**To:** design team
**Subject:** Kick-off, radio-controlled tracked slope mower

Our dealers serve councils and solar-park keepers who still cut steep banks with strimmers. They want a tracked mower that an operator steers by radio from safe ground. We plan 400 a year.

**Work**
- Cutting width 635 mm. Cutting height set by radio, covering at least 40 to 100 mm.
- Slopes up to 30° in any direction, at 3 km/h or more, also uphill.
- 2.4 kW rated power for travel; on-board electrics at 24 V, as in our dealers' workshops.
- One hour of mowing on a filling.
- If the engine dies on a bank, the mower must hold, then drive on for at least 5 minutes.

**Size**
- It travels in a trailer bay of 1.2 x 1.2 m and works under solar tables 0.8 m high. Mass up to 350 kg.

**Safety and surroundings**
- Blade tips no faster than 96.5 m/s. Cutter at rest within 5 s of a stop.
- One button on the machine stops travel, cutter and engine.
- Feet and thrown stones guarded against, front and rear.
- Rain, mud and wet clippings; storage down to -20 °C.

**Parts that dealers already stock, to be used as they are**
- Petrol engine, 452 cm³, 9.7 kW at 3,600 rpm, vertical shaft 25.4 x 80 mm with a 6.35 mm key, four M10 holes on a 203.2 mm circle. Its governor can be set to order.
- Rubber track, 150 mm wide, 35 links of 60 mm.

**Money**
- Works cost €7,000, for a catalogue price near €14,000. All tooling together: €30,000.

Processes and suppliers are open. Please show me the layout, with its weak points, before detailing.

## Design

**What a 30° bank asks**

I set the mass at 293 kg, but my piece-by-piece estimate comes to 317 kg, so I carry the loads at 317. Climbing 30° takes 317 x 9.81 x 0.5 = 1,555 N. Rolling resistance at a tenth of the ground load adds 269 N, so each track pulls 912 N. For bumps I take half the weight on one wheel, three times over: 4.7 kN.

**Cutter between the tracks, sprockets above it**

A deck ahead of the tracks loses at once: the tracks are 874 mm long on the ground side, and 635 mm of cut in front makes 1.5 m against a 1.2 m bay. So the deck hangs between two side walls 678 mm apart inside. The price is that the cut ends 205 mm inside each track's outer edge.

A low, oval track would put the gearboxes beside the cutter. Two of them, 112 mm wide, leave 454 mm between the walls. I therefore lift the sprocket to 405 mm and get a triangular track. Its height follows from the 2,100 mm loop round two 140 mm idlers and an 11-tooth sprocket of 105 mm pitch radius.

**Travel that outlives the engine**

A hydrostatic drive stops with the engine, which the brief rules out. Two 1,200 W, 24 V motors with batteries don't. Each track needs 912 N x 0.105 m = 96 N m. A motor gives 4.4 N m x 30 x 0.75 = 99 N m through a 30:1 worm gearbox, and 165 N m peak. At 2,600 rpm the tracks run at 57 m/min.

A planetary gearbox would waste less, but in line with a 160 mm motor and a 37 mm brake it would reach into the engine. The worm turns the motor aft along the wall. A 6 N m spring-applied brake on its tail holds at least 180 N m at the sprocket; the bank asks 82.

The 25 mm drive shaft goes on through the sprocket to a self-aligning 2205 bearing. With 3 kN on the sprocket, a shaft overhung by 106 mm would see 318 N m, or 207 MPa. With the outer bearing it sees 57 N m, or about 45 MPa at its keyway. The 165 N m peak adds 59 MPa of shear there, 112 MPa combined; fatigue at this notch is still to be worked out. A bolted upright carries that bearing, and its holes have play, so it is set to the shaft and then tightened.

**A rigid track frame**

Tubes of 120 x 50 x 4 mm stand out from the walls and carry an 8 mm bar on each side of the wheels. A bump on the front wheel, 192 mm ahead of its tube, puts 4.7 x 514 / 322 = 7.5 kN on that tube; at 103 mm from the wall this makes about 36 MPa. Gussets and a 40 mm cross beam stop the walls from splaying. Wheels run on two sealed 6204 bearings on fixed 20 mm axles. The front axle slides in slots, 8 mm ahead and 26 back, pushed by a fork and an M12 screw. I leave out suspension for cost; the ride is hard.

**Engine and cutter rise together**

With the engine fixed to the frame, a belt of 275 mm span would tilt by 18° over 90 mm of deck travel. So engine and generator ride on the deck. Four 150 mm cranks on two tied shafts swing 17.5° each way and keep it level from 30 to 120 mm. Some 90 kg at 150 mm, against an 80 mm lever, asks 1.7 kN of a 3 kN self-locking actuator. The actuator only pushes, so the deck can ride up over a hump.

The cutter sits on the crankshaft through an electromagnetic clutch with a brake, which saves a spindle and a belt. At 3,600 rpm the tips would reach 120 m/s, so the governor is sealed at 2,800: 293 rad/s x 0.3175 m = 93 m/s. That leaves 26 N m x 293 = 7.6 kW of the engine's 9.7. A folded plinth and ribs make a box with the deck; I estimate its first bending at 63 Hz against the engine's 47, still to be tested.

In front hang 32 chains at 20 mm pitch. At the rear, clippings leave through twelve 36 mm windows behind a rubber flap.

**Current, fuel and heat**

A belt-driven 1.5 kW generator covers level work, about 0.5 kW, and charges two 12 V, 26 Ah batteries. A full climb takes 1,824 N x 0.95 m/s / 0.75 = 2.3 kW at the motors' shafts. At 59 A each the motors draw 2.8 kW, so the batteries add 1.3 kW and long climbs drain them.

The drives' current passes bolted studs, a 150 A fuse and a contactor on the cross beam. The stop button opens the supply of contactor, brakes, clutch, lift relays and ignition. Motor drivers screw to the side walls and shed their heat there. Cables to the deck have free spans that swing with it. The fuel hose runs outside the battery bay, and a firewall gives the tank a drained well of its own.

**What €30,000 of tooling allows**

At 400 a year, most of the steelwork is laser-cut, folded and welded: S355 for walls and track frame, S235 for the deck, thin DC01 for panels. The drive shafts' outer bearing seats and the lift's bores in chassis and deck are finished after welding, because welding moves them. The six wheels are sand-cast grey iron with draft on rim, hub and spokes, then turned. The cowl is vacuum-formed ASA and the tank rotationally moulded; both need only a cheap one-off tool, where injection moulds would eat the budget. The lamp guards are printed from PA12 powder. Engine, tracks, gearboxes, motors, clutch and actuator are bought.

**Building it and getting back in**

The welded chassis takes drivers, gearmotors, sprockets, wheels and tracks first. Lift shafts and deck come up from below, generator and engine down from above. Belt, clutch and cutter follow from underneath, then batteries, tank, rear panel, shoulders and hood. The hood opens 70° on a gas spring. The belt is reached through a hatch under the deck with the cutter off.

**Check against the brief**

- Cut 635 mm: met. Height 30 to 120 mm: met, but at 30 the deck's side and rear walls ride 10 mm off the ground.
- 30° at 3 km/h: 96 of 99 N m and 3.4 km/h by calculation, until the batteries are down to their reserve, but rolling resistance and gearbox losses are assumed and the margin is 3%; to be tested. At 350 kg it would ask 106 N m, so the spare mass can't be used. Grip, turning on the bank and the engine's lubrication there are to be tested. With the centre of mass estimated at 297 mm, it tips backward near 45°.
- 2.4 kW: met. 24 V: missed by the engine's starter, which keeps a 12 V battery of its own; met by the drives and controls. The engine is to be used as it is, so I ask you: may its 12 V battery stay?
- One hour: about 4.8 l usable at roughly 3.6 l/h gives 1.3 h; to be tested.
- Holding: met by the brakes, 180 N m against 82; grip is to be tested. Five minutes without the engine: 236 of 624 Wh at full climb, but at 2 x 59 = 118 A lead batteries of 26 Ah last barely that long even when full; to be tested. A long climb can leave too little, so the control board halves the speed when the engine dies, and before that, once only five minutes' charge at half speed remains, it cuts travel to what the generator can spare; that climb then drops below 3 km/h, to 1.5 / 2.8 x 3.4 = 1.8 at best. This miss stays open: how long is your customers' longest climb? If it outlasts the batteries, they or the generator must grow, and any added weight comes out of the climb's 3% margin. The board judges both by the voltage of its supply, at thresholds to be set by test.
- Size: met in width, 1,046 mm, and height, 690. At 1,041 long over screw heads the bay leaves 159 mm for the foot guard, to be checked once its reach is known. Mass: met at 293 kg, and at 317.
- Tip speed: 93 m/s at 2,800 rpm, but 96.5 comes at 2,900, so it is met only if the governor's tolerance and overshoot stay under 100 rpm; the engine's maker has to confirm both. Stopping: estimated 2.5 s, to be tested.
- Stop button: met by its circuit. Guards against thrown stones: to be tested with thrown objects. Guards against feet: missed, front and rear; chains give way, and at 120 mm of cut the rear wall stands 100 mm off the ground. The deck needs a rigid foot guard at both ends, its reach to be found with a foot probe; it costs length, takes its weight out of the climb's 3% margin and may flatten tall grass.
- Rain and mud: to be tested. Wet clippings: not shown; they may clog the 36 mm windows, which a mowing trial must settle and which would then need another shape. Frost: the lift's plastic bushes have 0.19 mm of play, of which -30 °C takes 0.08; cold starting is to be tested.
- Works cost and tooling: not costed; before release I need prices for bought parts and tools, and hours for the steelwork, to set against €7,000 and €30,000. Folded steel, the direct cutter drive, no suspension and cheap moulds serve them.

The foot guard isn't in the model below yet, and I hold back its release until it is.

design.py (build123d, millimetres) builds the pieces and their assembly, and ends with product, the parts list, where each made piece names the folder of its shop programs. Its other words: bodies: what moves as one, the first standing still; joins: how the copies of a body hold; joints: a tree, each at 0 in the pose drawn; stops: copies that meet at the end of a range; loops: pins that close a linkage; couples: gears, screws, belts and cables; rolls: how it runs on the floor; cables: drawn only; order: each copy with the way it comes from, and how far; show: about six seconds of the product at work; along: threaded on before the wire is fixed; yearly: how many are made in a year; spec: the ratings, loads, sizes and flows of such a product; drives: what moves each axis; tools: tool points with their payload. Part 1 of 5:

FILE: design.py
"""Tracked slope mower with a 635 mm cut. The nose points to -y; its left side is +x, and the left copy of a pair comes first."""

import functools
import math

from build123d import *


# ---- Fasteners: clearance holes by thread
CLEAR = {3: 3.2, 4: 4.5, 5: 5.5, 6: 6.6, 8: 9, 10: 11, 12: 13.5}
PITCH = {3: 0.5, 4: 0.7, 5: 0.8, 6: 1, 8: 1.25, 10: 1.5, 12: 1.75, 16: 2}
SHAFT_THREAD = 28  # depth of the tapped hole in a shaft's end
CLINCH_HOLE, STANDOFF_D = 6.4, 7.1  # holes for self-clinching nuts and standoffs M5
PRESS = 0.02  # a bearing's seat is so much smaller than its ring, N7
SEAM = 0.05  # fit-up gap of a welded edge
PLATE_BEND = 8  # inside radius in 5 mm of S355

# ---- Tracks (150 x 60 x 35) and their wheels; places in a side view are (y, z)
TRACK_X, TRACK_W, LINKS, LINK_PITCH = 448, 150, 35, 60
CORD_DEEP = 6  # the steel cords set pitch and length, and lie so far under the face that the wheels run on
CARCASS, TREAD, RIB_W, RIB_H, EDGE_T, LUG_FALL = 14, 14, 22, 5, 10, 16  # heights of the track count from its cords
TREAD_LUG = [(56, -4), (45, -1), (40, 15), (23, 15), (23, 2), (15, 2), (15, -12), (30, -12), (40, -21), (54, -21), (75, -14), (75, 2)]
HORN_IN, HORN_OUT, HORN_H, HORN_L, CORE_L, CORE_H = 19, 36, 27, 26, 18, 4
SLIT_L, SLIT_W, SLIT_ANGLE = 20, 1, 35
POCKET_W, POCKET_L, POCKET_FLANK = 18, 34, 14
IDLER_R, ROLLER_R, RIM_W, SPOKES, SPOKE_T, SPOKE_W = 70, 56, 34, 6, 8, 26
AXLE_Z = IDLER_R + CORD_DEEP + CARCASS + TREAD
FRONT_AXLE, MID_AXLE, REAR_AXLE = (-305, AXLE_Z), (45, AXLE_Z - IDLER_R + ROLLER_R), (361, AXLE_Z)
AXLES = (FRONT_AXLE, MID_AXLE, REAR_AXLE)
SPROCKET, TEETH, SPROCKET_T = (141, 404.6), 11, 15  # the height closes the cords' loop of 2100
TOOTH = [(-9, 15), (0, 15.5), (12, 11.5)]  # a flank: out from the pitch circle, and half the tooth's width
PITCH_R = TEETH * LINK_PITCH / math.tau
WHEEL_BEARING = (20, 47, 14)  # 6204: bore, outside, width
HUB_W, WEB_T, RIM_T, HUB_LIP_D = 50, 10, 10, 41
IDLER_HUB_D, ROLLER_HUB_D = 68, 60  # the track's horns pass under the hubs, so the small wheel's is slimmer
CLIP_GROOVE, CLIP_T, CLIP_GROOVE_W = 49.5, 1.75, 1.85  # DIN 472, 47 x 1.75
SPACER_D, SPACER_BORE, SPACER_L = 28, 20.2, 14
AXLE_D, AXLE_L, AXLE_SEAT, AXLE_THREAD, AXLE_HOLE = 19.98, 138, 84, 16, 20.4
BAR_GAP, BAR_T, BAR_LOW, BAR_HIGH, INNER_BAR_HIGH = 70, 8, 74, 144, 160
OUTER_BAR_X, INNER_BAR_X = TRACK_X + BAR_GAP / 2, TRACK_X - BAR_GAP / 2 - BAR_T
SLOT_AHEAD, SLOT_BEHIND = 8, 26  # tension slot of the front axle; pushed back, it leaves 47 of slack to lever the horns over
OUTRIGGER, OUTRIGGER_Y, BAR_SCREW_SPAN = (120, 50, 4), (-113, 209), 92
TUBE_PLAY = (2.4, 1.4)  # a window's room for the tolerance of rolled tube
FRONT_GUSSET, FRONT_GUSSET_T = (37, 149), 6  # its height at the tip and at the wall
REAR_GUSSET_Y, REAR_GUSSET_T, REAR_GUSSET_W, REAR_GUSSET_Z = (198, 260), 8, 23, (290, 350, 375)
GUSSET_ROOM = 2.5  # between a gusset and the inner bar, for the scatter of the welded track frame
END_PLATE_T, UPRIGHT_T, UPRIGHT_R, UPRIGHT_PLAY = 12, 6, 68, 4
UPRIGHT_BOLTS = [(123, 157), (207, 157)]
FORK_T, FORK_H, FORK_REACH, PAD_T = 5, 40, 80, 12

# ---- Track drive
GEAR_RATIO, WORM_OFFSET, GEARBOX_W, GEARBOX_HUB, SPIGOT_D, GEARBOX_PCD = 30, 63, 112, 118, 70, 100
INPUT_FACE, MOTOR_D, MOTOR_L, MOTOR_SHAFT, MOTOR_SCREW_SPAN = 95, 104, 160, 14, 86
BRAKE_D, BRAKE_L, BRAKE_PCD = 87, 37, 72
DRIVE_D, DRIVE_FIT, COLLAR_D, DRIVE_KEY = 25, 24.98, 32, (8, 7, 40)  # key DIN 6885 A 8 x 7 x 40
DRIVE_BEARING = (25, 52, 18)  # 2205, self-aligning
SPROCKET_HUB_X, SPROCKET_HUB_D, SPROCKET_SEAT_D, HOUSING_D, HOUSING_L, HOUSING_LIP_D = 402, 56, 48, 80, 26, 46
HOUSING_PROUD, HOUSING_LIP = 3, 6

# ---- Chassis
BODY_X, SIDE_T, WALL, SKIN, SHEET, PLATE = 345, 6, 5, 1.5, 2, 3
INSIDE_X = BODY_X - SIDE_T
GEARBOX_X = INSIDE_X - GEARBOX_W / 2
NOSE_Y, NOSE_LOW, SILL_Z, SILL_BACK, WAIST_Z = -461, 235, 257, -350, 374
CORNER = [(242, -462, 378), (BODY_X, -454, 236), (BODY_X, -391, WAIST_Z)]
NOSE_SCREWS = [(-164, 345), (0, 345), (164, 345), (-245, 278), (245, 278), (-196, 246), (0, 246), (196, 246)]
HOOP_D, TUBE_WALL, HOOP_Y, HOOP_Z, HOOP_TOP_X, HOOP_FOOT_X, HOOP_R = 32, 2, -460, 373, 226, 293, 80
RAIL_D, RAIL_R = 30, 90
TOWER_Y, TAIL_Y, BAY_X, BAY_END, TRAY_Y, TRAY_Z = 366, 500, 217, 562, 260, 293
RAIL = [(168, HOOP_Y, HOOP_Z), (231, -343, 514), (280, -22, 596), (290, TOWER_Y - 0.9, 616)]
TOWER_RIDGE_X, TOWER_TOP, TOWER_EAVE, TOWER_FALL, TOWER_FLOOR = 238, 652, 594, 26, 545
BEAM, CROSS_BEAM, CROSS_BEAM_AT = (40, 40, 3), (40, 40, 4), (237, 345)
RAIL_STRIP, RAIL_STRIP_AT = (7, 44), 0.27  # along the first run of the rail
TAB_L, TAB_W, TAB_T, TAB_HOLE = 34, 30, 6, 22
SOCKETS, SOCKET_W, SOCKET_OUT, SOCKET_H = [(-343, 339), (428, 502)], 50, 36, 40
GRILLE_SCREWS = [(-346, 361), (-214, 362), (351, 501), (-20, 364)]
GRILLE_HOLE, GRILLE_PITCH, MESH_HOLE, MESH_PITCH, SCREEN_HOLE, SCREEN_PITCH = 7, 12.5, 5.5, 10, 5, 11

# ---- Shoulders and lamps
PEAK, CHIN, CHEEK = (BODY_X, -333, 497), (242, -462, 381), (BODY_X, -391, 377)
BROW, CREST, HEEL = (248.5, -336, 508.6), (BODY_X, -52, 581), (BODY_X, TOWER_Y - 2, 596)
SKIRT_WINDOW = [(-341, WAIST_Z + 1), (-337, 420), (-301, 467), (-48, 547), (351, 562)]
SHOULDER_TABS = [(0, 0.21), (1, 0.49), (2, 0.14), (2, 0.93)]  # run of the rail, and how far along it
LAMP_SCREWS = [(-18.5, -126), (4.5, -159), (78.5, -16), (15.5, -15)]  # on the lamp facet, from the brow
GUARD_BASE = [(-8, -127), (8, -147), (73, -24), (17, -24)]
GUARD_TOP = [(-4.5, -126.5), (7.5, -141), (68, -27), (20, -27)]
GUARD_FLANGE, GUARD_H, GUARD_WALL, GUARD_SLOTS = 3, 13, 2, 14
LAMP_AT, LAMP_ANGLE, LAMP_L, LAMP_W, LEDS, LED_PITCH = (27, -70), 69, 50, 16, 4, 12

# ---- Hood and cowl
HINGE, HINGE_X, HINGE_W, KNUCKLE_D, KNUCKLE_T, HINGE_HOLE, HOOD_SWING = (-464, 432), 90, 30, 16, 18, 8.2, 70
HOOD_TILT, HOOD_END = 2, 362
HOOD = [(-457, 405), (-346, 517), (-20, 602), (HOOD_END, 602 + (HOOD_END + 20) * math.tan(math.radians(HOOD_TILT)))]
HOOD_X, HOOD_LIP, HOOD_R = (148, 206, 263, 272.8), 14, 20
FRAME_D, FRAME_R, FRAME_INSET, FRAME_END = 22, 50, 24, 265  # tube under the hood
VENT_FRONT, VENT_X, VENT_END, RIM_D = 50, (110, 146, 203), 320, 8  # along the hood from its first fold
HEX_AF, HEX_PITCH = 13, 16
SADDLE_R, SADDLE_L, SADDLE_LEG = 15.5, 122, 12
CROSS_BAR, CROSS_BAR_Y, CROSS_BAR_R = [(272, 236, 668), (120, 180, 675)], 302, 45
BLADE_Y = 25  # engine, blade and intake screen share this axis
COWL_H, COWL_EDGE, COWL_FLAT, COWL_SLOPE = 38.5, 8, 182, 30
COWL_T = 3.55  # a 4 mm sheet as drawn
COWL_SIDES = [  # three points of each wall, from the screen's centre on the hood
    [(46, -346, -77), (72, -322, -71), (43, -341, -53)],
    [(62, -340, -53), (193, -42, 0), (186, -42, 35)],
    [(198, 0, 0), (198, 180, 0), (170, 0, 40)],
    [(198, 180, 0), (178, 333, 0), (170, 180, 40)],
]
COWL_ENDS = [[(0, -346, -77), (60, -346, -77), (0, -340, -53)], [(0, 333, 0), (-60, 333, 0), (0, 320, 40)]]
COWL_RIM = [(450, 0), (-45, 0), (-66, -4.6), (-446, -101)]  # side view: it follows the hood, then dips into the vent
SCREEN_R, SCREEN_BACK, AIR_HOLE_R = 156, (118, 274, 20), 124
COWL_WINDOW = [(0, 0, AIR_HOLE_R), (65, 245, 30), (-65, 245, 30)]
COWL_POSTS, POST_HOLE = [(143, 0), (-143, 0), (120, 276), (-120, 276)], 8
STAY_X, STAY_FOOT, STAY_HEAD, STAY_ROD, STAY_STROKE = 180, (-365, 405), (-52, 538), 225, 180  # gas spring
STAY_PIN, STAY_T = 10, 8
LOCK_AT, LOCK_D, LOCK_FLAT, LOCK_L, LOCK_CAM, CAM_T = (-232, 320), 19, 16, 16, 27, 4  # cam lock

# ---- Deck, at its highest cut
CUT_W, CUT_HIGH, CUT_LOW = 635, 120, 30
DECK_X, DECK_T, DECK_Z, DECK_LOW, DECK_FRONT, DECK_BACK, DECK_LIP = 332, 4, 211, 100, -460, 405, 188
STRANDS, STRAND_PITCH, STRAND_Z, CHAIN_HOLE = 32, 20, 184, 5
CHAIN_WIRE, CHAIN_PITCH, CHAIN_W, CHAIN_LINKS = 2.5, 24, 13, 4
STRIP_SCREWS = [(x, 195.5) for x in range(-300, 301, 120)]
FLAP_T, FLAP_SCREWS = 4, [(x, 183) for x in range(-280, 281, 140)]
CHUTES, CHUTE, CHUTE_PITCH, CHUTE_Z = 12, 36, 50, 148  # square windows for the clippings, too small for a toe
PLINTH_Z, PLINTH_X, PLINTH_Y, ENGINE_PCD = 255, 285, (-285, 150), 203.2  # four bolts on 8 inches
PLINTH_RIB_X, SHORT_RIB_Y, RIB_TABS, RIB_TAB_L = 135, -30, (-220, -80, 100), 30
CRANK_D, CRANK_L, CRANK_KEY, CRANK_BOLT = 25.4, 80, 6.35, 11.11  # 1 inch shaft, 1/4 key, 7/16-20 UNF
ENGINE_RPM = 2800  # the cutter sits on the crankshaft, so the governor limits the knives' speed
BELT_SPAN, BELT_ANGLE, BELT_W, BELT_H, BELT_TOP, BELT_FLANK = 275, -52, 13, 8, 3.3, 17  # section A in grooves of 34 degrees, ISO 4183
BELT_FIT, BELT_TAKE_UP = 19, 25  # the generator's travel toward the engine and away from it
ENGINE_PULLEY, GENERATOR_PULLEY, PULLEY_W, PULLEY_Z, GROOVE_DEEP = 106, 71, 25, 222, 12  # pitch diameters
GENERATOR_D, GENERATOR_H, GENERATOR_SHAFT, GENERATOR_EARS, EAR_T = 120, 125, 17, 160, 16
HATCH_LAP, HATCH_SCREWS = 20, [(82, 122), (-82, 122), (-107, -44), (-11, -151), (92, -263), (220, -257), (255, -129), (174, -8)]
EXHAUST_AT, EXHAUST_D, EXHAUST_WALL, EXHAUST_X, EXHAUST_SLOT = (-144, 490), 30, 1.5, (140, 205, 357), 50  # to the right: riser, joint and mouth
KNIFE_T, KNIFE_W, KNIFE_PIVOT, KNIFE_PIN, KNIFE_BEVEL, KNIFE_EDGE = 5, 56, 205, 18, 30, 70
CARRIER_T, CARRIER_Z, CARRIER_PCD, CARRIER_SPIGOT = 8, CUT_HIGH + KNIFE_T + 0.5, 60, 40
CLUTCH_D, CLUTCH_HUB_D, CLUTCH_SEAT, CLUTCH_FACES, CLUTCH_ARM, CLUTCH_LEAD = 130, 40, 29, (42, 56), 98, (105, 112)  # heights from the carrier

PIVOTS, LINK, TIE_ARM, LEVER_ARM = [(-303, 283), (230, 283)], 150, 52, 80
SWING = math.degrees(math.asin((CUT_HIGH - CUT_LOW) / 2 / LINK))  # to each side of level
BOSS_D, BOSS_X, BOSS_L, BOSS_RECESS, PIVOT_D, PIVOT_L = 48, 332, 24, (30, 12), 16, 16
SHAFT_D, SHAFT_X, CRANK_X, CRANK_T, LINK_T, PIN_D = 30, 329.5, 308, 10, 10, 12  # the shafts float 1.5 each way in the welded frame
BUSH_PLAY = 0.15  # a pressed-in plastic bush's bore over its pin's size, C11; frost of -30 C takes 0.08 of it
ACTUATOR_X, ACTUATOR_PIN, ACTUATOR_SHUT, ACTUATOR_TAB, ACTUATOR_FORK = 274, 10, 220, 5, 11

COVER_Z, COVER_KNEE, COVER_HIP, COVER_LIP, BEACON, FILLER = 612, 482, 530, 14, (72, 436), (-76, 447)
PANEL_HOLE, PANEL_SHARE, PANEL_X = 22.3, 0.46, {"stop": 160, "key": 90, "light": 30, "meter": -60, "radio": -140}  # 22 mm panel units
FOAM, FOAM_FITTED, STOP_STRIP = (60, 25, 6), 4, (90, 40)  # the pads are squeezed by a third and take up the cases' tolerance
BATTERY, BATTERY_Y, POST_H, POST_INSET, CLAMP_Y = (166, 125, 175), TRAY_Y + PLATE, 12, 20, 345
STARTER_BATTERY, STARTER_X, STARTER_STRAP_Y = (175, 87, 125), 32, -405  # on the nose sill
FIREWALL_X, FIREWALL_H, DRAIN_D, DRAINS = 11, 235, 12, [(-205, 420), (-205, 540), (-1, 420), (-1, 540), (200, 540), (200, 290), (-200, 290)]
TANK, TANK_R, TANK_WALL, NECK_D, NECK_Z, OUTLET_Y = (158, 156, 240), 12, 4, 50, 629, 478
NECK_FLANGE, NECK_HOLE, FILLER_D, OUTLET_D, TAP_H, TAP_TAIL, PICK_UP = 60, 58, 44, 14, 13, 32, 3
STRAP_Y, STRAP_W, STRAP_FOOT, STRAP_GROOVE, STRAP_LEG = 522, 25, 26, 6, 35
UNIT_X = {"isolator": -131.5, "contactor": -8, "fuse": 113.5}  # on the cross beam, under the hood
UNIT_STUDS = {"isolator": (-18, 18), "contactor": (-18, 18), "fuse": (-36, -12, 12, 36)}
UNIT_SPAN, UNIT_W, UNIT_H, STUD_D, STUD_H = {"isolator": 80, "contactor": 80, "fuse": 120}, 36, 38, 12, 12
BOX, BOX_X, BOX_Y, BOX_WALL, LID_T, BUFFER_H = (170, 70, 135), 112, 402, 3, 5, 15
BOX_FEET = [(BOX_X + way * (BOX[0] / 2 - 8), y) for way in (1, -1) for y in (412, 450)]
BOX_SOCKETS = {"right": (52, 427), "supply": (96, 427), "deck": (140, 427), "panel": (74, 453), "front": (118, 453), "left": (162, 453)}
PLUG_D, PLUG_L, PLUG_THREAD, PLUG_GRIP, SOCKET_BORE = 20, 34, 16, 8, 8
GASKET_W, GASKET_GROOVE, CABLE_SLOT, CABLE_SLOT_AT, LEAD_HOLE = 2, (2.5, 1.6), (110, 50), (470, 484), 20
BOARD, BOARD_HOLES, BOARD_POST, BOARD_PLUG_H = (130, 105, 1.6), (120, 95), 8, 12
BOARD_PLUGS = {  # the board's plugs, from its middle, by the socket that each is wired to
    "supply": {"J1": (-45, 41), "J17": (-21, 45.5)}, "panel": {"J2": (-33, 45.5), "J10": (20, 45), "J11": (0, 45), "J12": (0, -45)},
    "deck": {"J3": (44, 43.5), "J15": (-8, -32), "J16": (43.5, -45)}, "front": {"J4": (-52, -17.5), "J5": (48, -17.5), "J6": (50, -27)},
    "left": {"J7": (-27, -20), "J13": (14.5, -45)}, "right": {"J8": (29, -20), "J14": (29, -45)}}
DRIVER, DRIVER_AT, DRIVER_HOLES = (84, 110, 30), (452, 352), (64, 90)  # on the side walls, which take their heat
DRIVER_STUDS = {"u": (-18, 42), "v": (0, 42), "w": (18, 42), "plus": (-12, -42), "minus": (12, -42)}  # across and up from its middle
DRIVER_SOCKETS = {"hall": (0, 14), "signal": (0, -14)}


# ---------------------------------------------------------------- helpers

LOW = (Align.CENTER, Align.CENTER, Align.MIN)
HIGH = (Align.CENTER, Align.CENTER, Align.MAX)
UP, DOWN, LEFT, RIGHT, AHEAD, AFT = (0, 0, 1), (0, 0, -1), (1, 0, 0), (-1, 0, 0), (0, -1, 0), (0, 1, 0)


def polar(radius, degrees, about=(0, 0)):
    return about[0] + radius * math.cos(math.radians(degrees)), about[1] + radius * math.sin(math.radians(degrees))


def across(point):
    """The same point or direction on the other side."""
    x, y, z = point
    return Vector(-x, y, z)


def symmetric(half):
    """A closed outline from its half at positive x."""
    return [*half, *((-x, y) for x, y in reversed(half))]


def seat(at, way, x_dir=None):
    """The place of a piece whose z points along way."""
    return Location(Plane(origin=Vector(*at), x_dir=x_dir, z_dir=Vector(*way)))


def outward(x, *centres):
    """Places on both sides of the mower, with z pointing out and x aft."""
    return [seat((side * x, *centre), (side, 0, 0), AFT) for side in (1, -1) for centre in centres]


def inward(x, *centres):
    return [place * Rot(180, 0, 0) for place in outward(x, *centres)]


def twin(plane, thickness):
    """The places of a flat piece that lies on the plane, and of its copy on the other side."""
    back = Plane(origin=across(plane.origin + plane.z_dir * thickness), x_dir=across(plane.x_dir), z_dir=-across(plane.z_dir))
    return [Location(plane), Location(back)]


def side_plane(x, centre=(0, 0), angle=0):
    return Plane(origin=(x, *centre), x_dir=(0, *polar(1, angle)), z_dir=LEFT)


def front_plane(y):
    """Sketches are (x, z), and extrude toward the nose."""
    return Plane.XZ.offset(-y)


def facet(a, b, c):
    """The plane of three points that run anticlockwise seen from outside: its origin is a, and x points to b."""
    a, b, c = Vector(a), Vector(b), Vector(c)
    return Plane(origin=a, x_dir=b - a, z_dir=(b - a).cross(c - a))


def ramp(a, b):
    """The plane across the mower through two points of the side view, from the first."""
    return facet((0, *a), (1, *a), (0, *b))


def on(plane, u, v, w=0):
    return plane.origin + plane.x_dir * u + plane.y_dir * v + plane.z_dir * w


def local(plane, point):
    way = Vector(point) - plane.origin
    return way.dot(plane.x_dir), way.dot(plane.y_dir)


def height(plane, x, y, depth=0):
    """The z of a plane, or of the face that lies depth behind it."""
    n, o = plane.z_dir, plane.origin
    return o.Z - (n.X * (x - o.X) + n.Y * (y - o.Y) + depth) / n.Z


def outline(points):
    Polygon(*points, align=None)


def window(points, radius=0):
    face = Face(Wire.make_polygon([(*p, 0) for p in points]))
    add(face.fillet_2d(radius, face.vertices()) if radius else face, mode=Mode.SUBTRACT)


def holes(diameter, *centres):
    with Locations(*centres):
        Circle(diameter / 2, mode=Mode.SUBTRACT)


def tangents(circles):
    """For circles (x, y, r) in anticlockwise order: the angle of the outward normal of each run to the next."""
    return [math.degrees(math.atan2(b[1] - a[1], b[0] - a[0]) + math.asin((a[2] - b[2]) / math.dist(a[:2], b[:2]))) - 90 for a, b in zip(circles, [*circles[1:], circles[0]])]


def wrap(circles, grow=0):
    """The face inside a band laid round the circles."""
    normals, edges = tangents(circles), []
    for k, circle in enumerate(circles):
        following, first, turn = circles[(k + 1) % len(circles)], normals[k - 1], (normals[k] - normals[k - 1]) % 360
        edges.append(Edge.make_three_point_arc(*(polar(circle[2] + grow, first + turn * share, circle) for share in (0, 0.5, 1))))
        edges.append(Edge.make_line(polar(circle[2] + grow, normals[k], circle), polar(following[2] + grow, normals[k], following)))
    return Face(Wire(edges))


def within(points, spot, margin):
    """Whether the spot lies inside the outline, by the margin."""
    inside, (x, y) = False, spot
    for (ax, ay), (bx, by) in zip(points, [*points[1:], points[0]]):
        share = min(max(((x - ax) * (bx - ax) + (y - ay) * (by - ay)) / ((bx - ax) ** 2 + (by - ay) ** 2), 0), 1)
        if math.hypot(x - ax - share * (bx - ax), y - ay - share * (by - ay)) < margin:
            return False
        inside ^= (ay > y) != (by > y) and x < ax + (y - ay) * (bx - ax) / (by - ay)
    return inside


def field(points, pitch, margin, spare=(), room=12):
    """Centres of staggered holes inside an outline, clear of the spare spots."""
    row, (xs, ys) = round(pitch * math.sqrt(3) / 2, 1), zip(*points)
    spots = [((i + j % 2 / 2) * pitch, j * row) for j in range(int(min(ys) // row), int(max(ys) // row) + 1) for i in range(int(min(xs) // pitch), int(max(xs) // pitch) + 1)]
    return [s for s in spots if within(points, s, margin) and all(math.dist(s, p) > room for p in spare)]


def perforated(face, diameter, centres):
    return Face(face.outer_wire(), [*face.inner_wires(), *(Wire.make_circle(diameter / 2, Plane(origin=(*c, 0))) for c in centres)])


def folded(facets, bends, thickness, radius):
    """Bent sheet. Facets are its outside faces, anticlockwise seen from outside; bends are pairs of them, with their own inner radius if it differs."""
    corners = [[Vector(p) for p in points] for points in facets]
    normals = [sum((a.cross(b) for a, b in zip(c, c[1:] + c[:1])), Vector()).normalized() for c in corners]
    flats, folds, solids = list(corners), [], []
    for i, j, *own in bends:
        root = min(corners[j], key=lambda p: abs((p - corners[i][0]).dot(normals[i])))
        axis, angle = normals[i].cross(normals[j]).normalized(), normals[i].get_angle(normals[j])
        ways = [axis.cross(normals[k]) for k in (i, j)]
        ways = [w if sum((p - root).dot(w) for p in corners[k]) > 0 else -w for w, k in zip(ways, (i, j))]
        outer = (own[0] if own else radius) + thickness if ways[1].dot(normals[i]) < 0 else -(own[0] if own else radius)
        starts = [root + w * abs(outer) * math.tan(math.radians(angle / 2)) for w in ways]
        for k, start, way in zip((i, j), starts, ways):  # each facet gives up its share of the bend
            kept = []
            for a, b in zip(flats[k], flats[k][1:] + flats[k][:1]):
                da, db = (a - start).dot(way), (b - start).dot(way)
                kept += [a] * (da >= 0) + ([a + (b - a) * (da / (da - db))] if da * db < 0 else [])
            flats[k] = kept
        folds.append((i, j, starts, ways, axis, angle, outer))
    for i, j, starts, ways, axis, angle, outer in folds:
        spans = [[(p - start).dot(axis) for p in flats[k] if abs((p - start).dot(way)) < 1e-4] for k, start, way in zip((i, j), starts, ways)]
        a, b = starts[0] + axis * max(map(min, spans)), starts[0] + axis * min(map(max, spans))
        section = Face(Wire.make_polygon([a, b, b - normals[i] * thickness, a - normals[i] * thickness]))
        solids.append(Solid.revolve(section, angle, Axis(a - normals[i] * outer, axis)))
    solids += [Solid.extrude(Face(Wire.make_polygon(flat)), -normal * thickness) for flat, normal in zip(flats, normals)]
    return solids[0].fuse(*solids[1:], tol=1e-4).clean()


def strip(points, x0, x1, thickness, radius):
    """Sheet of one width, bent along a line of the side view; the metal lies to the line's right."""
    facets = [[(x0, *a), (x1, *a), (x1, *b), (x0, *b)] for a, b in zip(points, points[1:])]
    return folded(facets, [(k, k + 1) for k in range(len(facets) - 1)], thickness, radius)


def bent(points, radius, diameter, wall=0):
    """Tube or rod through the corner points of its centre line."""
    points, edges = [Vector(p) for p in points], []
    start = points[0]
    for before, corner, after in zip(points, points[1:], points[2:]):
        a, b = (corner - before).normalized(), (after - corner).normalized()
        back = radius * math.tan(math.radians(a.get_angle(b) / 2))
        edges += [Edge.make_line(start, corner - a * back), Edge.make_tangent_arc(corner - a * back, a, corner + b * back)]
        start = corner + b * back
    end = Plane(origin=points[0], z_dir=points[1] - points[0])
    section = Face(Wire.make_circle(diameter / 2, end), [Wire.make_circle(diameter / 2 - wall, end)] if wall else [])
    return Solid.sweep(section, Wire([*edges, Edge.make_line(start, points[-1])]))


def turned(profile):
    """A half section of (radius, z) points, revolved about z."""
    with BuildSketch(Plane.XZ) as section:
        outline(profile)
    return revolve(section.sketch, axis=Axis.Z)


def ring(bore, outside, length, edge=0.0):
    """The half section of a sleeve from z = 0, with its four edges chamfered."""
    a, b = bore / 2, outside / 2
    if not edge:
        return [(a, 0), (b, 0), (b, length), (a, length)]
    return [(a + edge, 0), (b - edge, 0), (b, edge), (b, length - edge), (b - edge, length), (a + edge, length), (a, length - edge), (a, edge)]


def bore(diameter, at, way, depth):
    add(Solid.make_cylinder(diameter / 2, depth, Plane(origin=Vector(*at), z_dir=Vector(*way))), mode=Mode.SUBTRACT)


def drilled(diameter, at, way, depth):
    """A blind hole with the drill's point."""
    bore(diameter, at, way, depth)
    add(Solid.make_cone(diameter / 2, 0, 0.3 * diameter, Plane(origin=Vector(*at) + Vector(*way) * depth, z_dir=Vector(*way))), mode=Mode.SUBTRACT)


def rod(diameter, at, way, length):
    add(Solid.make_cylinder(diameter / 2, length, Plane(origin=Vector(*at), z_dir=Vector(*way))))


def block(x, y, z, radius=0, mode=Mode.ADD):
    """A box between three pairs of limits, with rounded edges."""
    box = Solid.make_box(x[1] - x[0], y[1] - y[0], z[1] - z[0], Plane(origin=(x[0], y[0], z[0])))
    add(box.fillet(radius, box.edges()) if radius else box, mode=mode)


def keyway(width, reach, low, high):
    """A hub's keyway toward +x."""
    block((0, reach), (-width / 2, width / 2), (low, high), mode=Mode.SUBTRACT)


def mirrored(part):
    with BuildPart() as other:
        add(part.mirror(Plane.YZ))
    return other.part


def socket(at, way):
    """The threaded stub of a keyed socket."""
    rod(PLUG_THREAD, at, way, PLUG_GRIP)


# ---------------------------------------------------------------- chassis

CORNER_PLANE = facet(*CORNER)
TOWER_ROOF = facet((BAY_X, TOWER_Y, TOWER_TOP), (TOWER_RIDGE_X, TOWER_Y, TOWER_TOP), (BAY_X, TAIL_Y, TOWER_TOP - TOWER_FALL))
TOWER_SLANT = facet((TOWER_RIDGE_X, TOWER_Y, TOWER_TOP), (BODY_X, TOWER_Y, TOWER_EAVE), (BODY_X, TAIL_Y, TOWER_EAVE - TOWER_FALL))
GEARBOX_BOLTS = [polar(GEARBOX_PCD / 2, angle, SPROCKET) for angle in range(45, 360, 90)]
HOOP = [(HOOP_FOOT_X, HOOP_Y, SILL_Z), (HOOP_TOP_X, HOOP_Y, HOOP_Z), (-HOOP_TOP_X, HOOP_Y, HOOP_Z), (-HOOP_FOOT_X, HOOP_Y, SILL_Z)]
HOOP_LEAN = math.atan2(HOOP_FOOT_X - HOOP_TOP_X, HOOP_Z - SILL_Z)
HOOP_BLANK = [Vector(HOOP[0]) + (Vector(HOOP[0]) - Vector(HOOP[1])).normalized() * 11, *map(Vector, HOOP[1:3])]
HOOP_BLANK.append(across(HOOP_BLANK[0]))
COVER = [(TOWER_Y + SHEET, COVER_Z + COVER_LIP), (TOWER_Y + SHEET, COVER_Z), (COVER_KNEE, COVER_Z), (BAY_END, COVER_HIP), (BAY_END, TRAY_Z + 1)]
COVER_TABS = [Plane(origin=(BAY_X, 405, COVER_Z - SHEET - TAB_T), x_dir=RIGHT, z_dir=UP), *(Plane(origin=(BAY_X, BAY_END - SHEET - TAB_T, z), x_dir=RIGHT, z_dir=AFT) for z in (330, 490))]
DRIVER_SCREWS = [(DRIVER_AT[0] + u * DRIVER_HOLES[0] / 2, DRIVER_AT[1] + v * DRIVER_HOLES[1] / 2) for u in (-1, 1) for v in (-1, 1)]
UNIT_SCREWS = [(x + way * UNIT_SPAN[name] / 2, CROSS_BEAM_AT[0]) for name, x in UNIT_X.items() for way in (-1, 1)]
STARTER_SCREWS = [(STARTER_X + way * (STARTER_BATTERY[0] / 2 + FOAM_FITTED + STRAP_FOOT - 8), STARTER_STRAP_Y) for way in (-1, 1)]
FIREWALL_Y = BATTERY_Y + BATTERY[1] + FOAM_FITTED


def under_cap(x, y):
    return min(height(plane, x, y, SHEET + 2 * SEAM) for plane in (TOWER_ROOF, TOWER_SLANT))


def tower_gable(y, low):
    """The outline (x, z) of a plate across the tower."""
    ridge = TOWER_RIDGE_X - 1
    return [(BAY_X + PLATE, low), (INSIDE_X, low), (INSIDE_X, under_cap(INSIDE_X, y)), (ridge, under_cap(ridge, y) - 0.1), (BAY_X + PLATE, under_cap(BAY_X, y))]


def inside_hoop(gap, low):
    """The outline (x, z) that follows the hoop's inner side at a gap, down to low."""
    reach = HOOP_D / 2 + gap
    leg = lambda z: (HOOP_FOOT_X - (z - SILL_Z) * math.tan(HOOP_LEAN) - reach / math.cos(HOOP_LEAN), z)
    return symmetric([leg(low), leg(HOOP_Z - reach)])


def make_side_wall():
    chin, cheek = (tuple(Vector(p) - CORNER_PLANE.z_dir * (SHEET + SEAM))[1:] for p in CORNER[1:])
    eave = lambda y: (y, under_cap(BODY_X - 1, y))
    low = AXLE_Z - OUTRIGGER[1] / 2 - 7
    with BuildPart() as wall:
        with BuildSketch():
            outline([chin, (-225, low), (-42, low), (0, 125), (95, 125), (138, low), (285, low), (TAIL_Y, TRAY_Z - PLATE - BEAM[1] - 5), eave(TAIL_Y), eave(482), (478, 544), eave(398), eave(TOWER_Y),
                     (324, 476), (SPROCKET[0], 476), (105, 464), (10, 381), (-200, 381), (-207, cheek[1]), cheek])
            holes(SPIGOT_D + 0.3, SPROCKET)
            holes(CLEAR[10], *GEARBOX_BOLTS)
            holes(BOSS_D + 0.3, *PIVOTS)
            holes(CLEAR[6], *GRILLE_SCREWS)
            holes(CLEAR[6], *DRIVER_SCREWS)
        extrude(amount=SIDE_T)
    return wall.part


def make_corner_plate():
    with BuildPart() as plate:
        with BuildSketch():
            outline([local(CORNER_PLANE, p) for p in CORNER])
        extrude(amount=SHEET)
    return plate.part


def make_nose_sill():
    front = NOSE_Y + WALL
    top = [(x, y, SILL_Z) for x, y in symmetric([(INSIDE_X - 22, front), (INSIDE_X, front + 16), (INSIDE_X, SILL_BACK)])]
    lip = [(INSIDE_X, SILL_BACK, SILL_Z), (INSIDE_X, SILL_BACK, SILL_Z - 35), (-INSIDE_X, SILL_BACK, SILL_Z - 35), (-INSIDE_X, SILL_BACK, SILL_Z)]
    with BuildPart() as sill:
        add(folded([top, lip], [(0, 1)], WALL, PLATE_BEND))
        for spot in STARTER_SCREWS:
            bore(5, (*spot, SILL_Z), DOWN, WALL)
    return sill.part


def make_nose_frame():
    with BuildPart() as frame:
        with BuildSketch() as face:
            outline(inside_hoop(SEAM, SILL_Z))
            fillet(face.vertices().group_by(Axis.Y)[-1], HOOP_R - HOOP_D / 2 - SEAM)
            outline(symmetric([(INSIDE_X, NOSE_LOW), (INSIDE_X - 15, SILL_Z)]))
            window(inside_hoop(28, SILL_Z + 4), 15)
            holes(5, *NOSE_SCREWS)
        extrude(amount=WALL)
    return frame.part


def make_nose_mesh():
    edge = inside_hoop(1, NOSE_LOW + 1)
    knee = symmetric([edge[0], (edge[1][0] + 14, edge[1][1] - 27), (edge[1][0] - 9, edge[1][1] - 7), (edge[1][0] - 34, edge[1][1])])
    with BuildPart() as mesh:
        with BuildSketch() as face:
            outline(knee)
            holes(CLEAR[5], *NOSE_SCREWS)
        extrude(perforated(face.face(), MESH_HOLE, field(knee, MESH_PITCH, 6, NOSE_SCREWS, 9.5)), amount=SKIN)
    return mesh.part


def make_hoop():
    with BuildPart() as hoop:
        add(bent(HOOP_BLANK, HOOP_R, HOOP_D, TUBE_WALL))
        split(bisect_by=Plane.XY.offset(SILL_Z))  # the feet stand flat on the sill
    return hoop.part


@functools.cache
def make_left_rail():
    with BuildPart() as rail:
        add(bent(RAIL, RAIL_R, RAIL_D, TUBE_WALL))
        bore(HOOP_D + 2 * SEAM, (RAIL[0][0] - 40, HOOP_Y, HOOP_Z), LEFT, 80)  # notched to sit on the hoop
    return rail.part


def make_right_rail():
    return mirrored(make_left_rail())


def tube_cap(tube_d):
    with BuildPart() as cap:
        with BuildSketch():
            Circle(tube_d / 2 - TUBE_WALL - 0.1)
            holes(3, (0, 0))  # vents the tube while it is welded
        extrude(amount=SHEET)
    return cap.part


def make_hoop_cap():
    return tube_cap(HOOP_D)


def make_rail_cap():
    return tube_cap(RAIL_D)


def make_hinge_lug():
    with BuildPart() as lug:
        with BuildSketch():
            Circle(9)
            Rectangle(18, HINGE[1] - HOOP_Z, align=(Align.CENTER, Align.MAX))
            holes(HOOP_D + 2 * SEAM, (HOOP_Y - HINGE[0], HOOP_Z - HINGE[1]))
            holes(HINGE_HOLE, (0, 0))
        extrude(amount=WALL)
    return lug.part


def make_panel_tab():
    with BuildPart() as tab:
        with BuildSketch() as face:
            Rectangle(TAB_L, TAB_W, align=(Align.MIN, Align.CENTER))
            fillet(face.vertices().group_by(Axis.X)[-1], 6)
            holes(6, (TAB_HOLE, 0))
        extrude(amount=TAB_T)
    return tab.part


def make_rail_strip():
    with BuildPart() as rail_strip:
        with BuildSketch():
            Rectangle(*RAIL_STRIP, align=(Align.MIN, Align.CENTER))
        extrude(amount=PLATE)
    return rail_strip.part


def make_side_socket():
    half = SOCKET_W / 2
    with BuildPart() as socket:
        add(strip([(-half, 0), (-half, SOCKET_OUT), (half, SOCKET_OUT), (half, 0)], -SOCKET_H / 2, SOCKET_H / 2, PLATE, PLATE))
        bore(16, (-SOCKET_H / 2, 0, SOCKET_OUT), DOWN, PLATE)  # notch for a tool's locking pin
    return socket.part


def beam(size):
    width, high, wall = size
    with BuildSketch(Plane.YZ) as section:
        RectangleRounded(width, high, 2 * wall)
        RectangleRounded(width - 2 * wall, high - 2 * wall, wall, mode=Mode.SUBTRACT)
    extrude(section.sketch, amount=INSIDE_X, both=True)


def make_rear_beam():
    with BuildPart() as tube:
        beam(BEAM)
    return tube.part


def make_cross_beam():
    with BuildPart() as tube:  # with the rear gussets it makes a portal that keeps the tracks from splaying
        beam(CROSS_BEAM)
        for x, _ in UNIT_SCREWS:
            bore(5, (x, 0, CROSS_BEAM[1] / 2), DOWN, CROSS_BEAM[2])
    return tube.part


def make_battery_tray():
    with BuildPart() as tray:
        add(strip([(TRAY_Y + PLATE, TRAY_Z + 22), (TRAY_Y + PLATE, TRAY_Z), (BAY_END, TRAY_Z)], -BAY_X - PLATE, BAY_X + PLATE, PLATE, PLATE))
        with BuildSketch(Plane.XY.offset(TRAY_Z)):
            with Locations(*BOX_FEET):
                Circle(CLEAR[6] / 2)
            with Locations(*DRAINS):
                Circle(DRAIN_D / 2)
        extrude(amount=-PLATE, mode=Mode.SUBTRACT)
    return tray.part


def make_battery_stop():
    with BuildPart() as stop:  # strips of this size stand round the batteries and the tank
        with BuildSketch():
            Rectangle(*STOP_STRIP)
        extrude(amount=PLATE)
    return stop.part


def make_firewall():
    x, top = FIREWALL_X + SHEET, TRAY_Z + FIREWALL_H
    face = lambda a, b: [(*a, TRAY_Z), (*b, TRAY_Z), (*b, top), (*a, top)]
    with BuildPart() as firewall:  # the tank stands in a drained well of its own
        add(folded([face((-BAY_X, FIREWALL_Y), (x, FIREWALL_Y)), face((x, FIREWALL_Y), (x, BAY_END - SHEET - 1))], [(0, 1)], SHEET, SHEET))
    return firewall.part


def make_bulkhead():
    top, front = lambda y: (y, under_cap(BAY_X + PLATE, y)), TRAY_Y + 2 * PLATE + 1
    with BuildPart() as bulkhead:
        with BuildSketch():
            outline([(front, TRAY_Z), (BAY_END, TRAY_Z), (BAY_END, COVER_HIP), (TAIL_Y, COVER_Z - 12), top(TAIL_Y), top(TOWER_Y), (TOWER_Y, 560), (front, 490)])
            holes(26, polar(LINK, SWING, PIVOTS[1]))  # a key reaches the deck's rear pin
            with Locations(CABLE_SLOT_AT):
                SlotOverall(*CABLE_SLOT, rotation=90, mode=Mode.SUBTRACT)  # way for the left driver's lead, or for the fuel hose
        extrude(amount=PLATE)
    return bulkhead.part


def make_tower_plate():
    cam = height(HOOD_TOP, 0, TOWER_Y, LOCK_L) + 0.6
    with BuildPart() as plate:
        with BuildSketch():
            outline(tower_gable(TOWER_Y + WALL, TOWER_FLOOR))
            with Locations((BAY_X, cam)):
                Rectangle(42, CAM_T + 4, align=(Align.MIN, Align.MAX), mode=Mode.SUBTRACT)  # strike of the hood lock
        extrude(amount=WALL)
    return plate.part


def make_tail_plate():
    with BuildPart() as plate:
        with BuildSketch():
            outline(tower_gable(TAIL_Y, TRAY_Z - PLATE))
            with Locations((280, 412)):
                with GridLocations(0, 16, 1, 13):
                    SlotOverall(80, 8, mode=Mode.SUBTRACT)  # the warm air of motor and driver leaves here
        extrude(amount=PLATE)
    return plate.part


def make_tower_floor():
    with BuildPart() as floor:  # roofs brake and driver, and drains through the wall's notch
        with BuildSketch():
            Rectangle(INSIDE_X - BAY_X - PLATE, TAIL_Y - PLATE - TOWER_Y, align=(Align.MIN, Align.MIN))
        extrude(amount=SHEET)
    return floor.part


@functools.cache
def make_left_tower_cap():
    front, inner = TOWER_Y + 0.5, TOWER_RIDGE_X + 17
    roof = [(BAY_X, front), (TOWER_RIDGE_X, front), (TOWER_RIDGE_X, TAIL_Y), (BAY_X, TAIL_Y)]
    slant = [(TOWER_RIDGE_X, front), (BODY_X, front), (BODY_X, 398), (inner, 398), (inner, 462), (inner + 16, 482), (BODY_X, 482), (BODY_X, TAIL_Y), (TOWER_RIDGE_X, TAIL_Y)]
    with BuildPart() as cap:
        add(folded([[(x, y, height(plane, x, y)) for x, y in points] for plane, points in ((TOWER_ROOF, roof), (TOWER_SLANT, slant))], [(0, 1)], SHEET, SHEET))
    return cap.part


def make_right_tower_cap():
    return mirrored(make_left_tower_cap())


def make_rear_cover():
    with BuildPart() as cover:  # its front lip turns spilt fuel away from the batteries
        add(strip(COVER, -BAY_X + 0.5, BAY_X - 0.5, SHEET, SHEET))
        bore(NECK_HOLE, (*FILLER, COVER_Z), DOWN, SHEET)
        bore(PANEL_HOLE, (*BEACON, COVER_Z), DOWN, SHEET)
        for place in PANEL_SEATS.values():
            bore(PANEL_HOLE, place.position, -PANEL.z_dir, SHEET)
        for screw in map(Plane, COVER_SCREWS):
            bore(CLEAR[6], screw.origin, -screw.z_dir, SHEET)
    return cover.part


def tab_screws(tabs, sheet):
    """Places of the screws that hold a sheet on these tabs, and on their copies."""
    spots = [(on(tab, TAB_HOLE, 0, TAB_T + sheet), tab.z_dir) for tab in tabs]
    return [seat(at, way) for at, way in spots] + [seat(across(at), across(way)) for at, way in spots]


PANEL = ramp(*COVER[2:4])  # its units lie ahead of the rear face, clear of knocks
PANEL_SEATS = {name: seat(on(PANEL, x, math.dist(*COVER[2:4]) * PANEL_SHARE), PANEL.z_dir, LEFT) for name, x in PANEL_X.items()}
COVER_SCREWS = tab_screws(COVER_TABS, SHEET)

# ---------------------------------------------------------------- shoulders, grilles and lamps

LAMP_PLANE = facet(BROW, PEAK, Vector(BROW) * 2 - Vector(CHIN))
CHEEK_PLANE, FLANK_PLANE = facet(CHIN, CHEEK, PEAK), facet(BROW, PEAK, CREST)
NAPE = (RAIL[2][0] + 18, -35, height(FLANK_PLANE, RAIL[2][0] + 18, -35))
BACK_PLANE = facet(NAPE, CREST, HEEL)


def shoulder_tab(run, share):
    """The plane of a tab that lies under a facet of the shoulder and butts against the rail."""
    plane, a, b = (LAMP_PLANE, FLANK_PLANE, BACK_PLANE)[run], Vector(RAIL[run]), Vector(RAIL[run + 1])
    spot, normal = a + (b - a) * share, plane.z_dir
    out = (b - a).cross(normal).normalized()
    rise = (spot - plane.origin).dot(normal)
    off = max(abs(rise + SKIN + TAB_T / 2) - TAB_T / 2 - abs((b - a).normalized().dot(normal)) * TAB_W / 2, 0)
    return Plane(origin=spot + out * (math.sqrt((RAIL_D / 2) ** 2 - off**2) + SEAM) - normal * (rise + SKIN + TAB_T), x_dir=out, z_dir=normal)


RAIL_TABS = [shoulder_tab(*tab) for tab in SHOULDER_TABS]
SHOULDER_SCREWS = tab_screws(RAIL_TABS, SKIN)
EXHAUST_WAY = [(EXHAUST_AT[0] + 3, EXHAUST_AT[1] - share * (CUT_HIGH - CUT_LOW)) for share in (0, 0.5, 1)]


def rail_strip_plane():
    """The strip lies along the rail's inner side, toward the hood."""
    a, b = Vector(RAIL[0]), Vector(RAIL[1])
    inboard = LAMP_PLANE.z_dir.cross(b - a).normalized()
    normal = (b - a).cross(inboard).normalized()
    return Plane(origin=a + (b - a) * RAIL_STRIP_AT + inboard * (RAIL_D / 2 + SEAM) - normal * PLATE / 2, x_dir=inboard, z_dir=normal)


@functools.cache
def make_left_shoulder():
    tail = (RAIL[3][0] + 19, HEEL[1], height(BACK_PLANE, RAIL[3][0] + 19, HEEL[1]))
    facets = [[on(LAMP_PLANE, -44, -171), CHIN, PEAK, BROW], [CHIN, CHEEK, PEAK], [BROW, PEAK, CREST, NAPE], [NAPE, CREST, HEEL, tail]]
    with BuildPart() as shoulder:
        add(folded(facets, [(0, 1), (0, 2), (2, 3)], SKIN, SKIN))
        with BuildSketch(LAMP_PLANE):
            with Locations(*LAMP_SCREWS):
                Circle(CLEAR[5] / 2)
            with Locations(LAMP_AT):
                SlotOverall(LAMP_L + 0.6, LAMP_W + 0.6, rotation=LAMP_ANGLE)
        extrude(amount=-SKIN, mode=Mode.SUBTRACT)
        for screw in map(Plane, SHOULDER_SCREWS[: len(RAIL_TABS)]):
            bore(CLEAR[6], screw.origin, -screw.z_dir, SKIN)
    return shoulder.part


def make_right_shoulder():
    return mirrored(make_left_shoulder())


def make_skirt():
    under = lambda plane, y: height(plane, BODY_X, y, SKIN + 2 * SEAM)

    def fold(a, b):
        y = (under(b, 0) - under(a, 0)) / (under(a, 1) - under(a, 0) - under(b, 1) + under(b, 0))
        return y, under(a, y)

    foot = SKIRT_WINDOW[0][1]
    toe = (foot - under(CHEEK_PLANE, 0)) / (under(CHEEK_PLANE, 1) - under(CHEEK_PLANE, 0))
    with BuildPart() as skirt:
        with BuildSketch():
            outline([(toe, foot), *SKIRT_WINDOW, (HEEL[1] - 1, under(BACK_PLANE, HEEL[1] - 1)), fold(FLANK_PLANE, BACK_PLANE), fold(CHEEK_PLANE, FLANK_PLANE)])
        extrude(amount=SKIN)
    return skirt.part


def make_grille(exhaust=False):
    edge = [(-357, 350), (5, 350), (75, 440), (105, 472), (364, 472), (364, 573), (-51, 558), (-309, 477), (-348, 425)]
    open_part = [(-345, 372), (5, 378), (102, 472), (330, 476), (356, 566), (-49, 551), (-304, 471), (-341, 422)]
    with BuildPart() as grille:
        with BuildSketch() as face:
            outline(edge)
            holes(CLEAR[6], *GRILLE_SCREWS)
            if exhaust:  # the pipe moves in this slot with the deck
                with Locations(EXHAUST_WAY[1]):
                    SlotCenterToCenter(math.dist(EXHAUST_WAY[0], EXHAUST_WAY[2]), EXHAUST_SLOT, rotation=90, mode=Mode.SUBTRACT)
        centres = [c for c in field(open_part, GRILLE_PITCH, 2, GRILLE_SCREWS) if within(edge, c, 7)]
        centres = [c for c in centres if not exhaust or abs(c[0] - EXHAUST_WAY[1][0]) > EXHAUST_SLOT / 2 + GRILLE_HOLE]
        extrude(perforated(face.face(), GRILLE_HOLE, centres), amount=SKIN)
    return grille.part


def make_right_grille():
    return make_grille(exhaust=True)


@functools.cache
def make_left_lamp_guard():
    def hump(sink, low):
        sections = [Wire.make_polygon([(*p, z) for p in points]) for points, z in ((GUARD_BASE, low), (GUARD_TOP, GUARD_H - sink))]
        return Solid.make_loft([s.offset_2d(-sink, Kind.INTERSECTION) if sink else s for s in sections], ruled=True)

    inner, outer, head, brow = (Vector(*p) for p in GUARD_TOP)
    with BuildPart() as guard:
        with BuildSketch():
            add(wrap([(*p, 6.5) for p in LAMP_SCREWS]))
            holes(CLEAR[5], *LAMP_SCREWS)
        extrude(amount=GUARD_FLANGE)
        add(hump(0, GUARD_FLANGE))
        add(hump(GUARD_WALL, 0), mode=Mode.SUBTRACT)
        with BuildSketch(Plane.XY.offset(GUARD_H)):
            for k in range(GUARD_SLOTS):  # the slots fan out between the two ends
                share = (k + 0.8) / (GUARD_SLOTS + 0.6)
                a, b = inner + (brow - inner) * share, outer + (head - outer) * share
                with Locations((a + b) / 2):
                    Rectangle((b - a).length - 10, 3.6, rotation=math.degrees(math.atan2((b - a).Y, (b - a).X)))
        extrude(amount=-GUARD_WALL - 0.5, mode=Mode.SUBTRACT)
    return guard.part


def make_right_lamp_guard():
    return mirrored(make_left_lamp_guard())

def make_lamp():
    with BuildPart() as lamp:
        with BuildSketch():
            SlotOverall(LAMP_L + 4, LAMP_W + 4)
        extrude(amount=GUARD_H - GUARD_WALL)
        fillet(lamp.edges().group_by(Axis.Z)[-1], 2)
        with Locations((0, 0, GUARD_H - GUARD_WALL)):
            with GridLocations(LED_PITCH, 0, LEDS, 1):  # each diode sits in a reflector
                Cone(3, 5.5, 4, align=HIGH, mode=Mode.SUBTRACT)
        with Locations((0, 0, GUARD_H - GUARD_WALL - 4)):
            with GridLocations(LED_PITCH, 0, LEDS, 1):
                Cylinder(2, 2, align=LOW)
        with BuildSketch():
            SlotOverall(LAMP_L, LAMP_W)
        extrude(amount=-22)
    return lamp.part


def both_ways(plane, *spots):
    """Places at (u, v, w, turn) of a plane on the left, then their mirror images."""
    lefts = [Plane(origin=on(plane, u, v, w), x_dir=plane.x_dir.rotate(Axis((0, 0, 0), plane.z_dir), turn), z_dir=plane.z_dir) for u, v, w, turn in spots]
    return [Location(p) for p in lefts] + [seat(across(p.origin), across(p.z_dir), -across(p.x_dir)) for p in lefts]


# ---------------------------------------------------------------- hood

HOOD_FRONT, HOOD_SLOPE = ramp(HOOD[1], tuple(2 * b - a for a, b in zip(*HOOD[:2]))), ramp(HOOD[1], HOOD[2])  # both from the first fold
HOOD_TOP = ramp(HOOD[2], HOOD[3])
HOOD_TOP = Plane(origin=(0, BLADE_Y, height(HOOD_TOP, 0, BLADE_Y)), x_dir=LEFT, z_dir=HOOD_TOP.z_dir)  # from the screen's centre
RAIL_WAY = (Vector(RAIL[3]) - Vector(RAIL[2])).normalized()
RAIL_OUT = RAIL_WAY.cross(HOOD_TOP.z_dir).normalized()
RAIL_UP = RAIL_OUT.cross(RAIL_WAY)
SADDLE_AT = Vector(RAIL[2]) + RAIL_WAY * ((CROSS_BAR_Y - RAIL[2][1]) / RAIL_WAY.Y) - RAIL_UP * (SADDLE_R - RAIL_D / 2)
CROSS_BAR_LINE = [SADDLE_AT, *map(Vector, CROSS_BAR)]
CROSS_BAR_LINE += [across(p) for p in reversed(CROSS_BAR_LINE)]


def below_fold(x, depth, fold=1):
    """A point on one of the hood's folds, depth under both its facets."""
    a, b = (plane.z_dir for plane in (HOOD_FRONT, HOOD_SLOPE, HOOD_TOP)[fold - 1 : fold + 1])
    return Vector(x, *HOOD[fold]) - (a + b) * (depth / (1 + a.dot(b)))


RIM_LINE = [on(HOOD_SLOPE, VENT_X[2] - 9, VENT_END - 55, -SKIN - RIM_D / 2), below_fold(VENT_X[1] + 2, SKIN + RIM_D / 2), on(HOOD_FRONT, VENT_X[0] + 1, -VENT_FRONT - 1, -SKIN - RIM_D / 2)]
RIM_LINE += [across(p) for p in reversed(RIM_LINE)]
FRAME_DEPTH = SKIN + FRAME_D / 2
FRAME_LINE = [on(HOOD_TOP, HOOD_X[3] - FRAME_INSET - 3, FRAME_END, -FRAME_DEPTH), *(below_fold(HOOD_X[fold] - FRAME_INSET, FRAME_DEPTH, fold) for fold in (2, 1)),
              on(HOOD_FRONT, HOOD_X[0] - 14, local(HOOD_FRONT, (0, *HINGE))[1] + 4, -FRAME_DEPTH)]
FRAME_LINE += [across(p) for p in reversed(FRAME_LINE)]


def make_hood():
    facets = [[(-wa, *a), (wa, *a), (wb, *b), (-wb, *b)] for a, b, wa, wb in zip(HOOD, HOOD[1:], HOOD_X, HOOD_X[1:])]
    bends = [(0, 1, HOOD_R), (1, 2, HOOD_R)]
    for k, plane in enumerate((HOOD_FRONT, HOOD_SLOPE, HOOD_TOP)):  # a lip folds down from each side edge
        a, b = Vector(facets[k][1]), Vector(facets[k][2])
        a, b, drop = a + (b - a).normalized() * 10, b - (b - a).normalized() * 10, plane.z_dir * HOOD_LIP
        lip = [a, a - drop, b - drop, b]
        facets += [lip, [across(p) for p in reversed(lip)]]
        bends += [(k, len(facets) - 2), (k, len(facets) - 1)]
    with BuildPart() as hood:
        add(folded(facets, bends, SKIN, SKIN))
        with BuildSketch(HOOD_FRONT) as front:
            outline(symmetric([(VENT_X[0], -VENT_FRONT), (VENT_X[1], -8), (VENT_X[1], 4)]))
            fillet(front.vertices().group_by(Axis.Y)[0], 14)
        extrude(amount=6, both=True, mode=Mode.SUBTRACT)
        with BuildSketch(HOOD_FRONT):  # room for the hinges
            with Locations(*((x, -math.dist(*HOOD[:2])) for x in (HINGE_X, -HINGE_X))):
                Rectangle(HINGE_W + 2, 36)
                Rectangle(KNUCKLE_T + 0.6, 54)
        extrude(amount=-SKIN, mode=Mode.SUBTRACT)
        with BuildSketch(HOOD_SLOPE):
            outline(symmetric([(VENT_X[1], -4), (VENT_X[1], 8), (VENT_X[2], VENT_END)]))
        extrude(amount=6, both=True, mode=Mode.SUBTRACT)
        with BuildSketch(HOOD_TOP):
            Circle(AIR_HOLE_R)
            split(bisect_by=Plane.XZ.offset(32), keep=Keep.BOTTOM)  # a bridge stays along the second fold
            with Locations(*COWL_POSTS):
                Circle(CLEAR[5] / 2)
        extrude(amount=6, both=True, mode=Mode.SUBTRACT)
        with BuildSketch(HOOD_TOP):
            with Locations(LOCK_AT):
                Circle(LOCK_D / 2 + 0.1)
                Rectangle(LOCK_FLAT + 0.2, 2 * LOCK_D, mode=Mode.INTERSECT)
        extrude(amount=-SKIN, mode=Mode.SUBTRACT)
    return hood.part


def make_vent_rim():
    with BuildPart() as rim:
        add(bent(RIM_LINE, 2 * RIM_D, RIM_D))
    return rim.part


def make_hex_mesh():
    depth = SKIN + RIM_D
    fold = below_fold(0, depth)
    front, slope = (Plane(origin=fold, x_dir=LEFT, z_dir=plane.z_dir) for plane in (HOOD_FRONT, HOOD_SLOPE))
    low = symmetric([(VENT_X[0] + 5, -VENT_FRONT - 6), (VENT_X[1] + 10, 0)])
    high = symmetric([(VENT_X[1] + 10, 0), (VENT_X[2] + 1, VENT_END - 22), (VENT_X[2] - 45, VENT_END - 22), (40, 62)])
    whole = symmetric([low[0], *high[:4]])
    tip, flat = HEX_AF / math.sqrt(3), HEX_AF / 2
    with BuildPart() as mesh:
        add(folded([[on(front, *p) for p in low], [on(slope, *p) for p in high]], [(0, 1)], SKIN, SKIN))
        for plane, way in ((front, -1), (slope, 1)):
            cells = []
            for x, y in field(whole, HEX_PITCH, tip + 2):
                back = [(flat, -tip / 2), (0, -tip), (-flat, -tip / 2)] if y else [(flat, -0.5), (-flat, -0.5)]  # one row straddles the fold
                if y * way >= 0:
                    cells.append(Face(Wire.make_polygon([on(plane, x + u, y + way * v, 1) for u, v in [(-flat, tip / 2), (0, tip), (flat, tip / 2), *back]])))
            add([Solid.extrude(cell, -plane.z_dir * 4) for cell in cells], mode=Mode.SUBTRACT)
    return mesh.part


def make_hood_frame():
    with BuildPart() as frame:
        add(bent(FRAME_LINE, FRAME_R, FRAME_D, TUBE_WALL))
    return frame.part


def make_hinge_knuckle():
    tube = (FRAME_LINE[3].Y - HINGE[0], FRAME_LINE[3].Z - HINGE[1])
    with BuildPart() as knuckle:  # it reaches through the hood to the frame
        with BuildSketch():
            add(wrap([(0, 0, KNUCKLE_D / 2), (*tube, KNUCKLE_D / 2 + 1)]))
            holes(FRAME_D + 2 * SEAM, tube)
            holes(HINGE_HOLE, (0, 0))
        extrude(amount=KNUCKLE_T)
    return knuckle.part
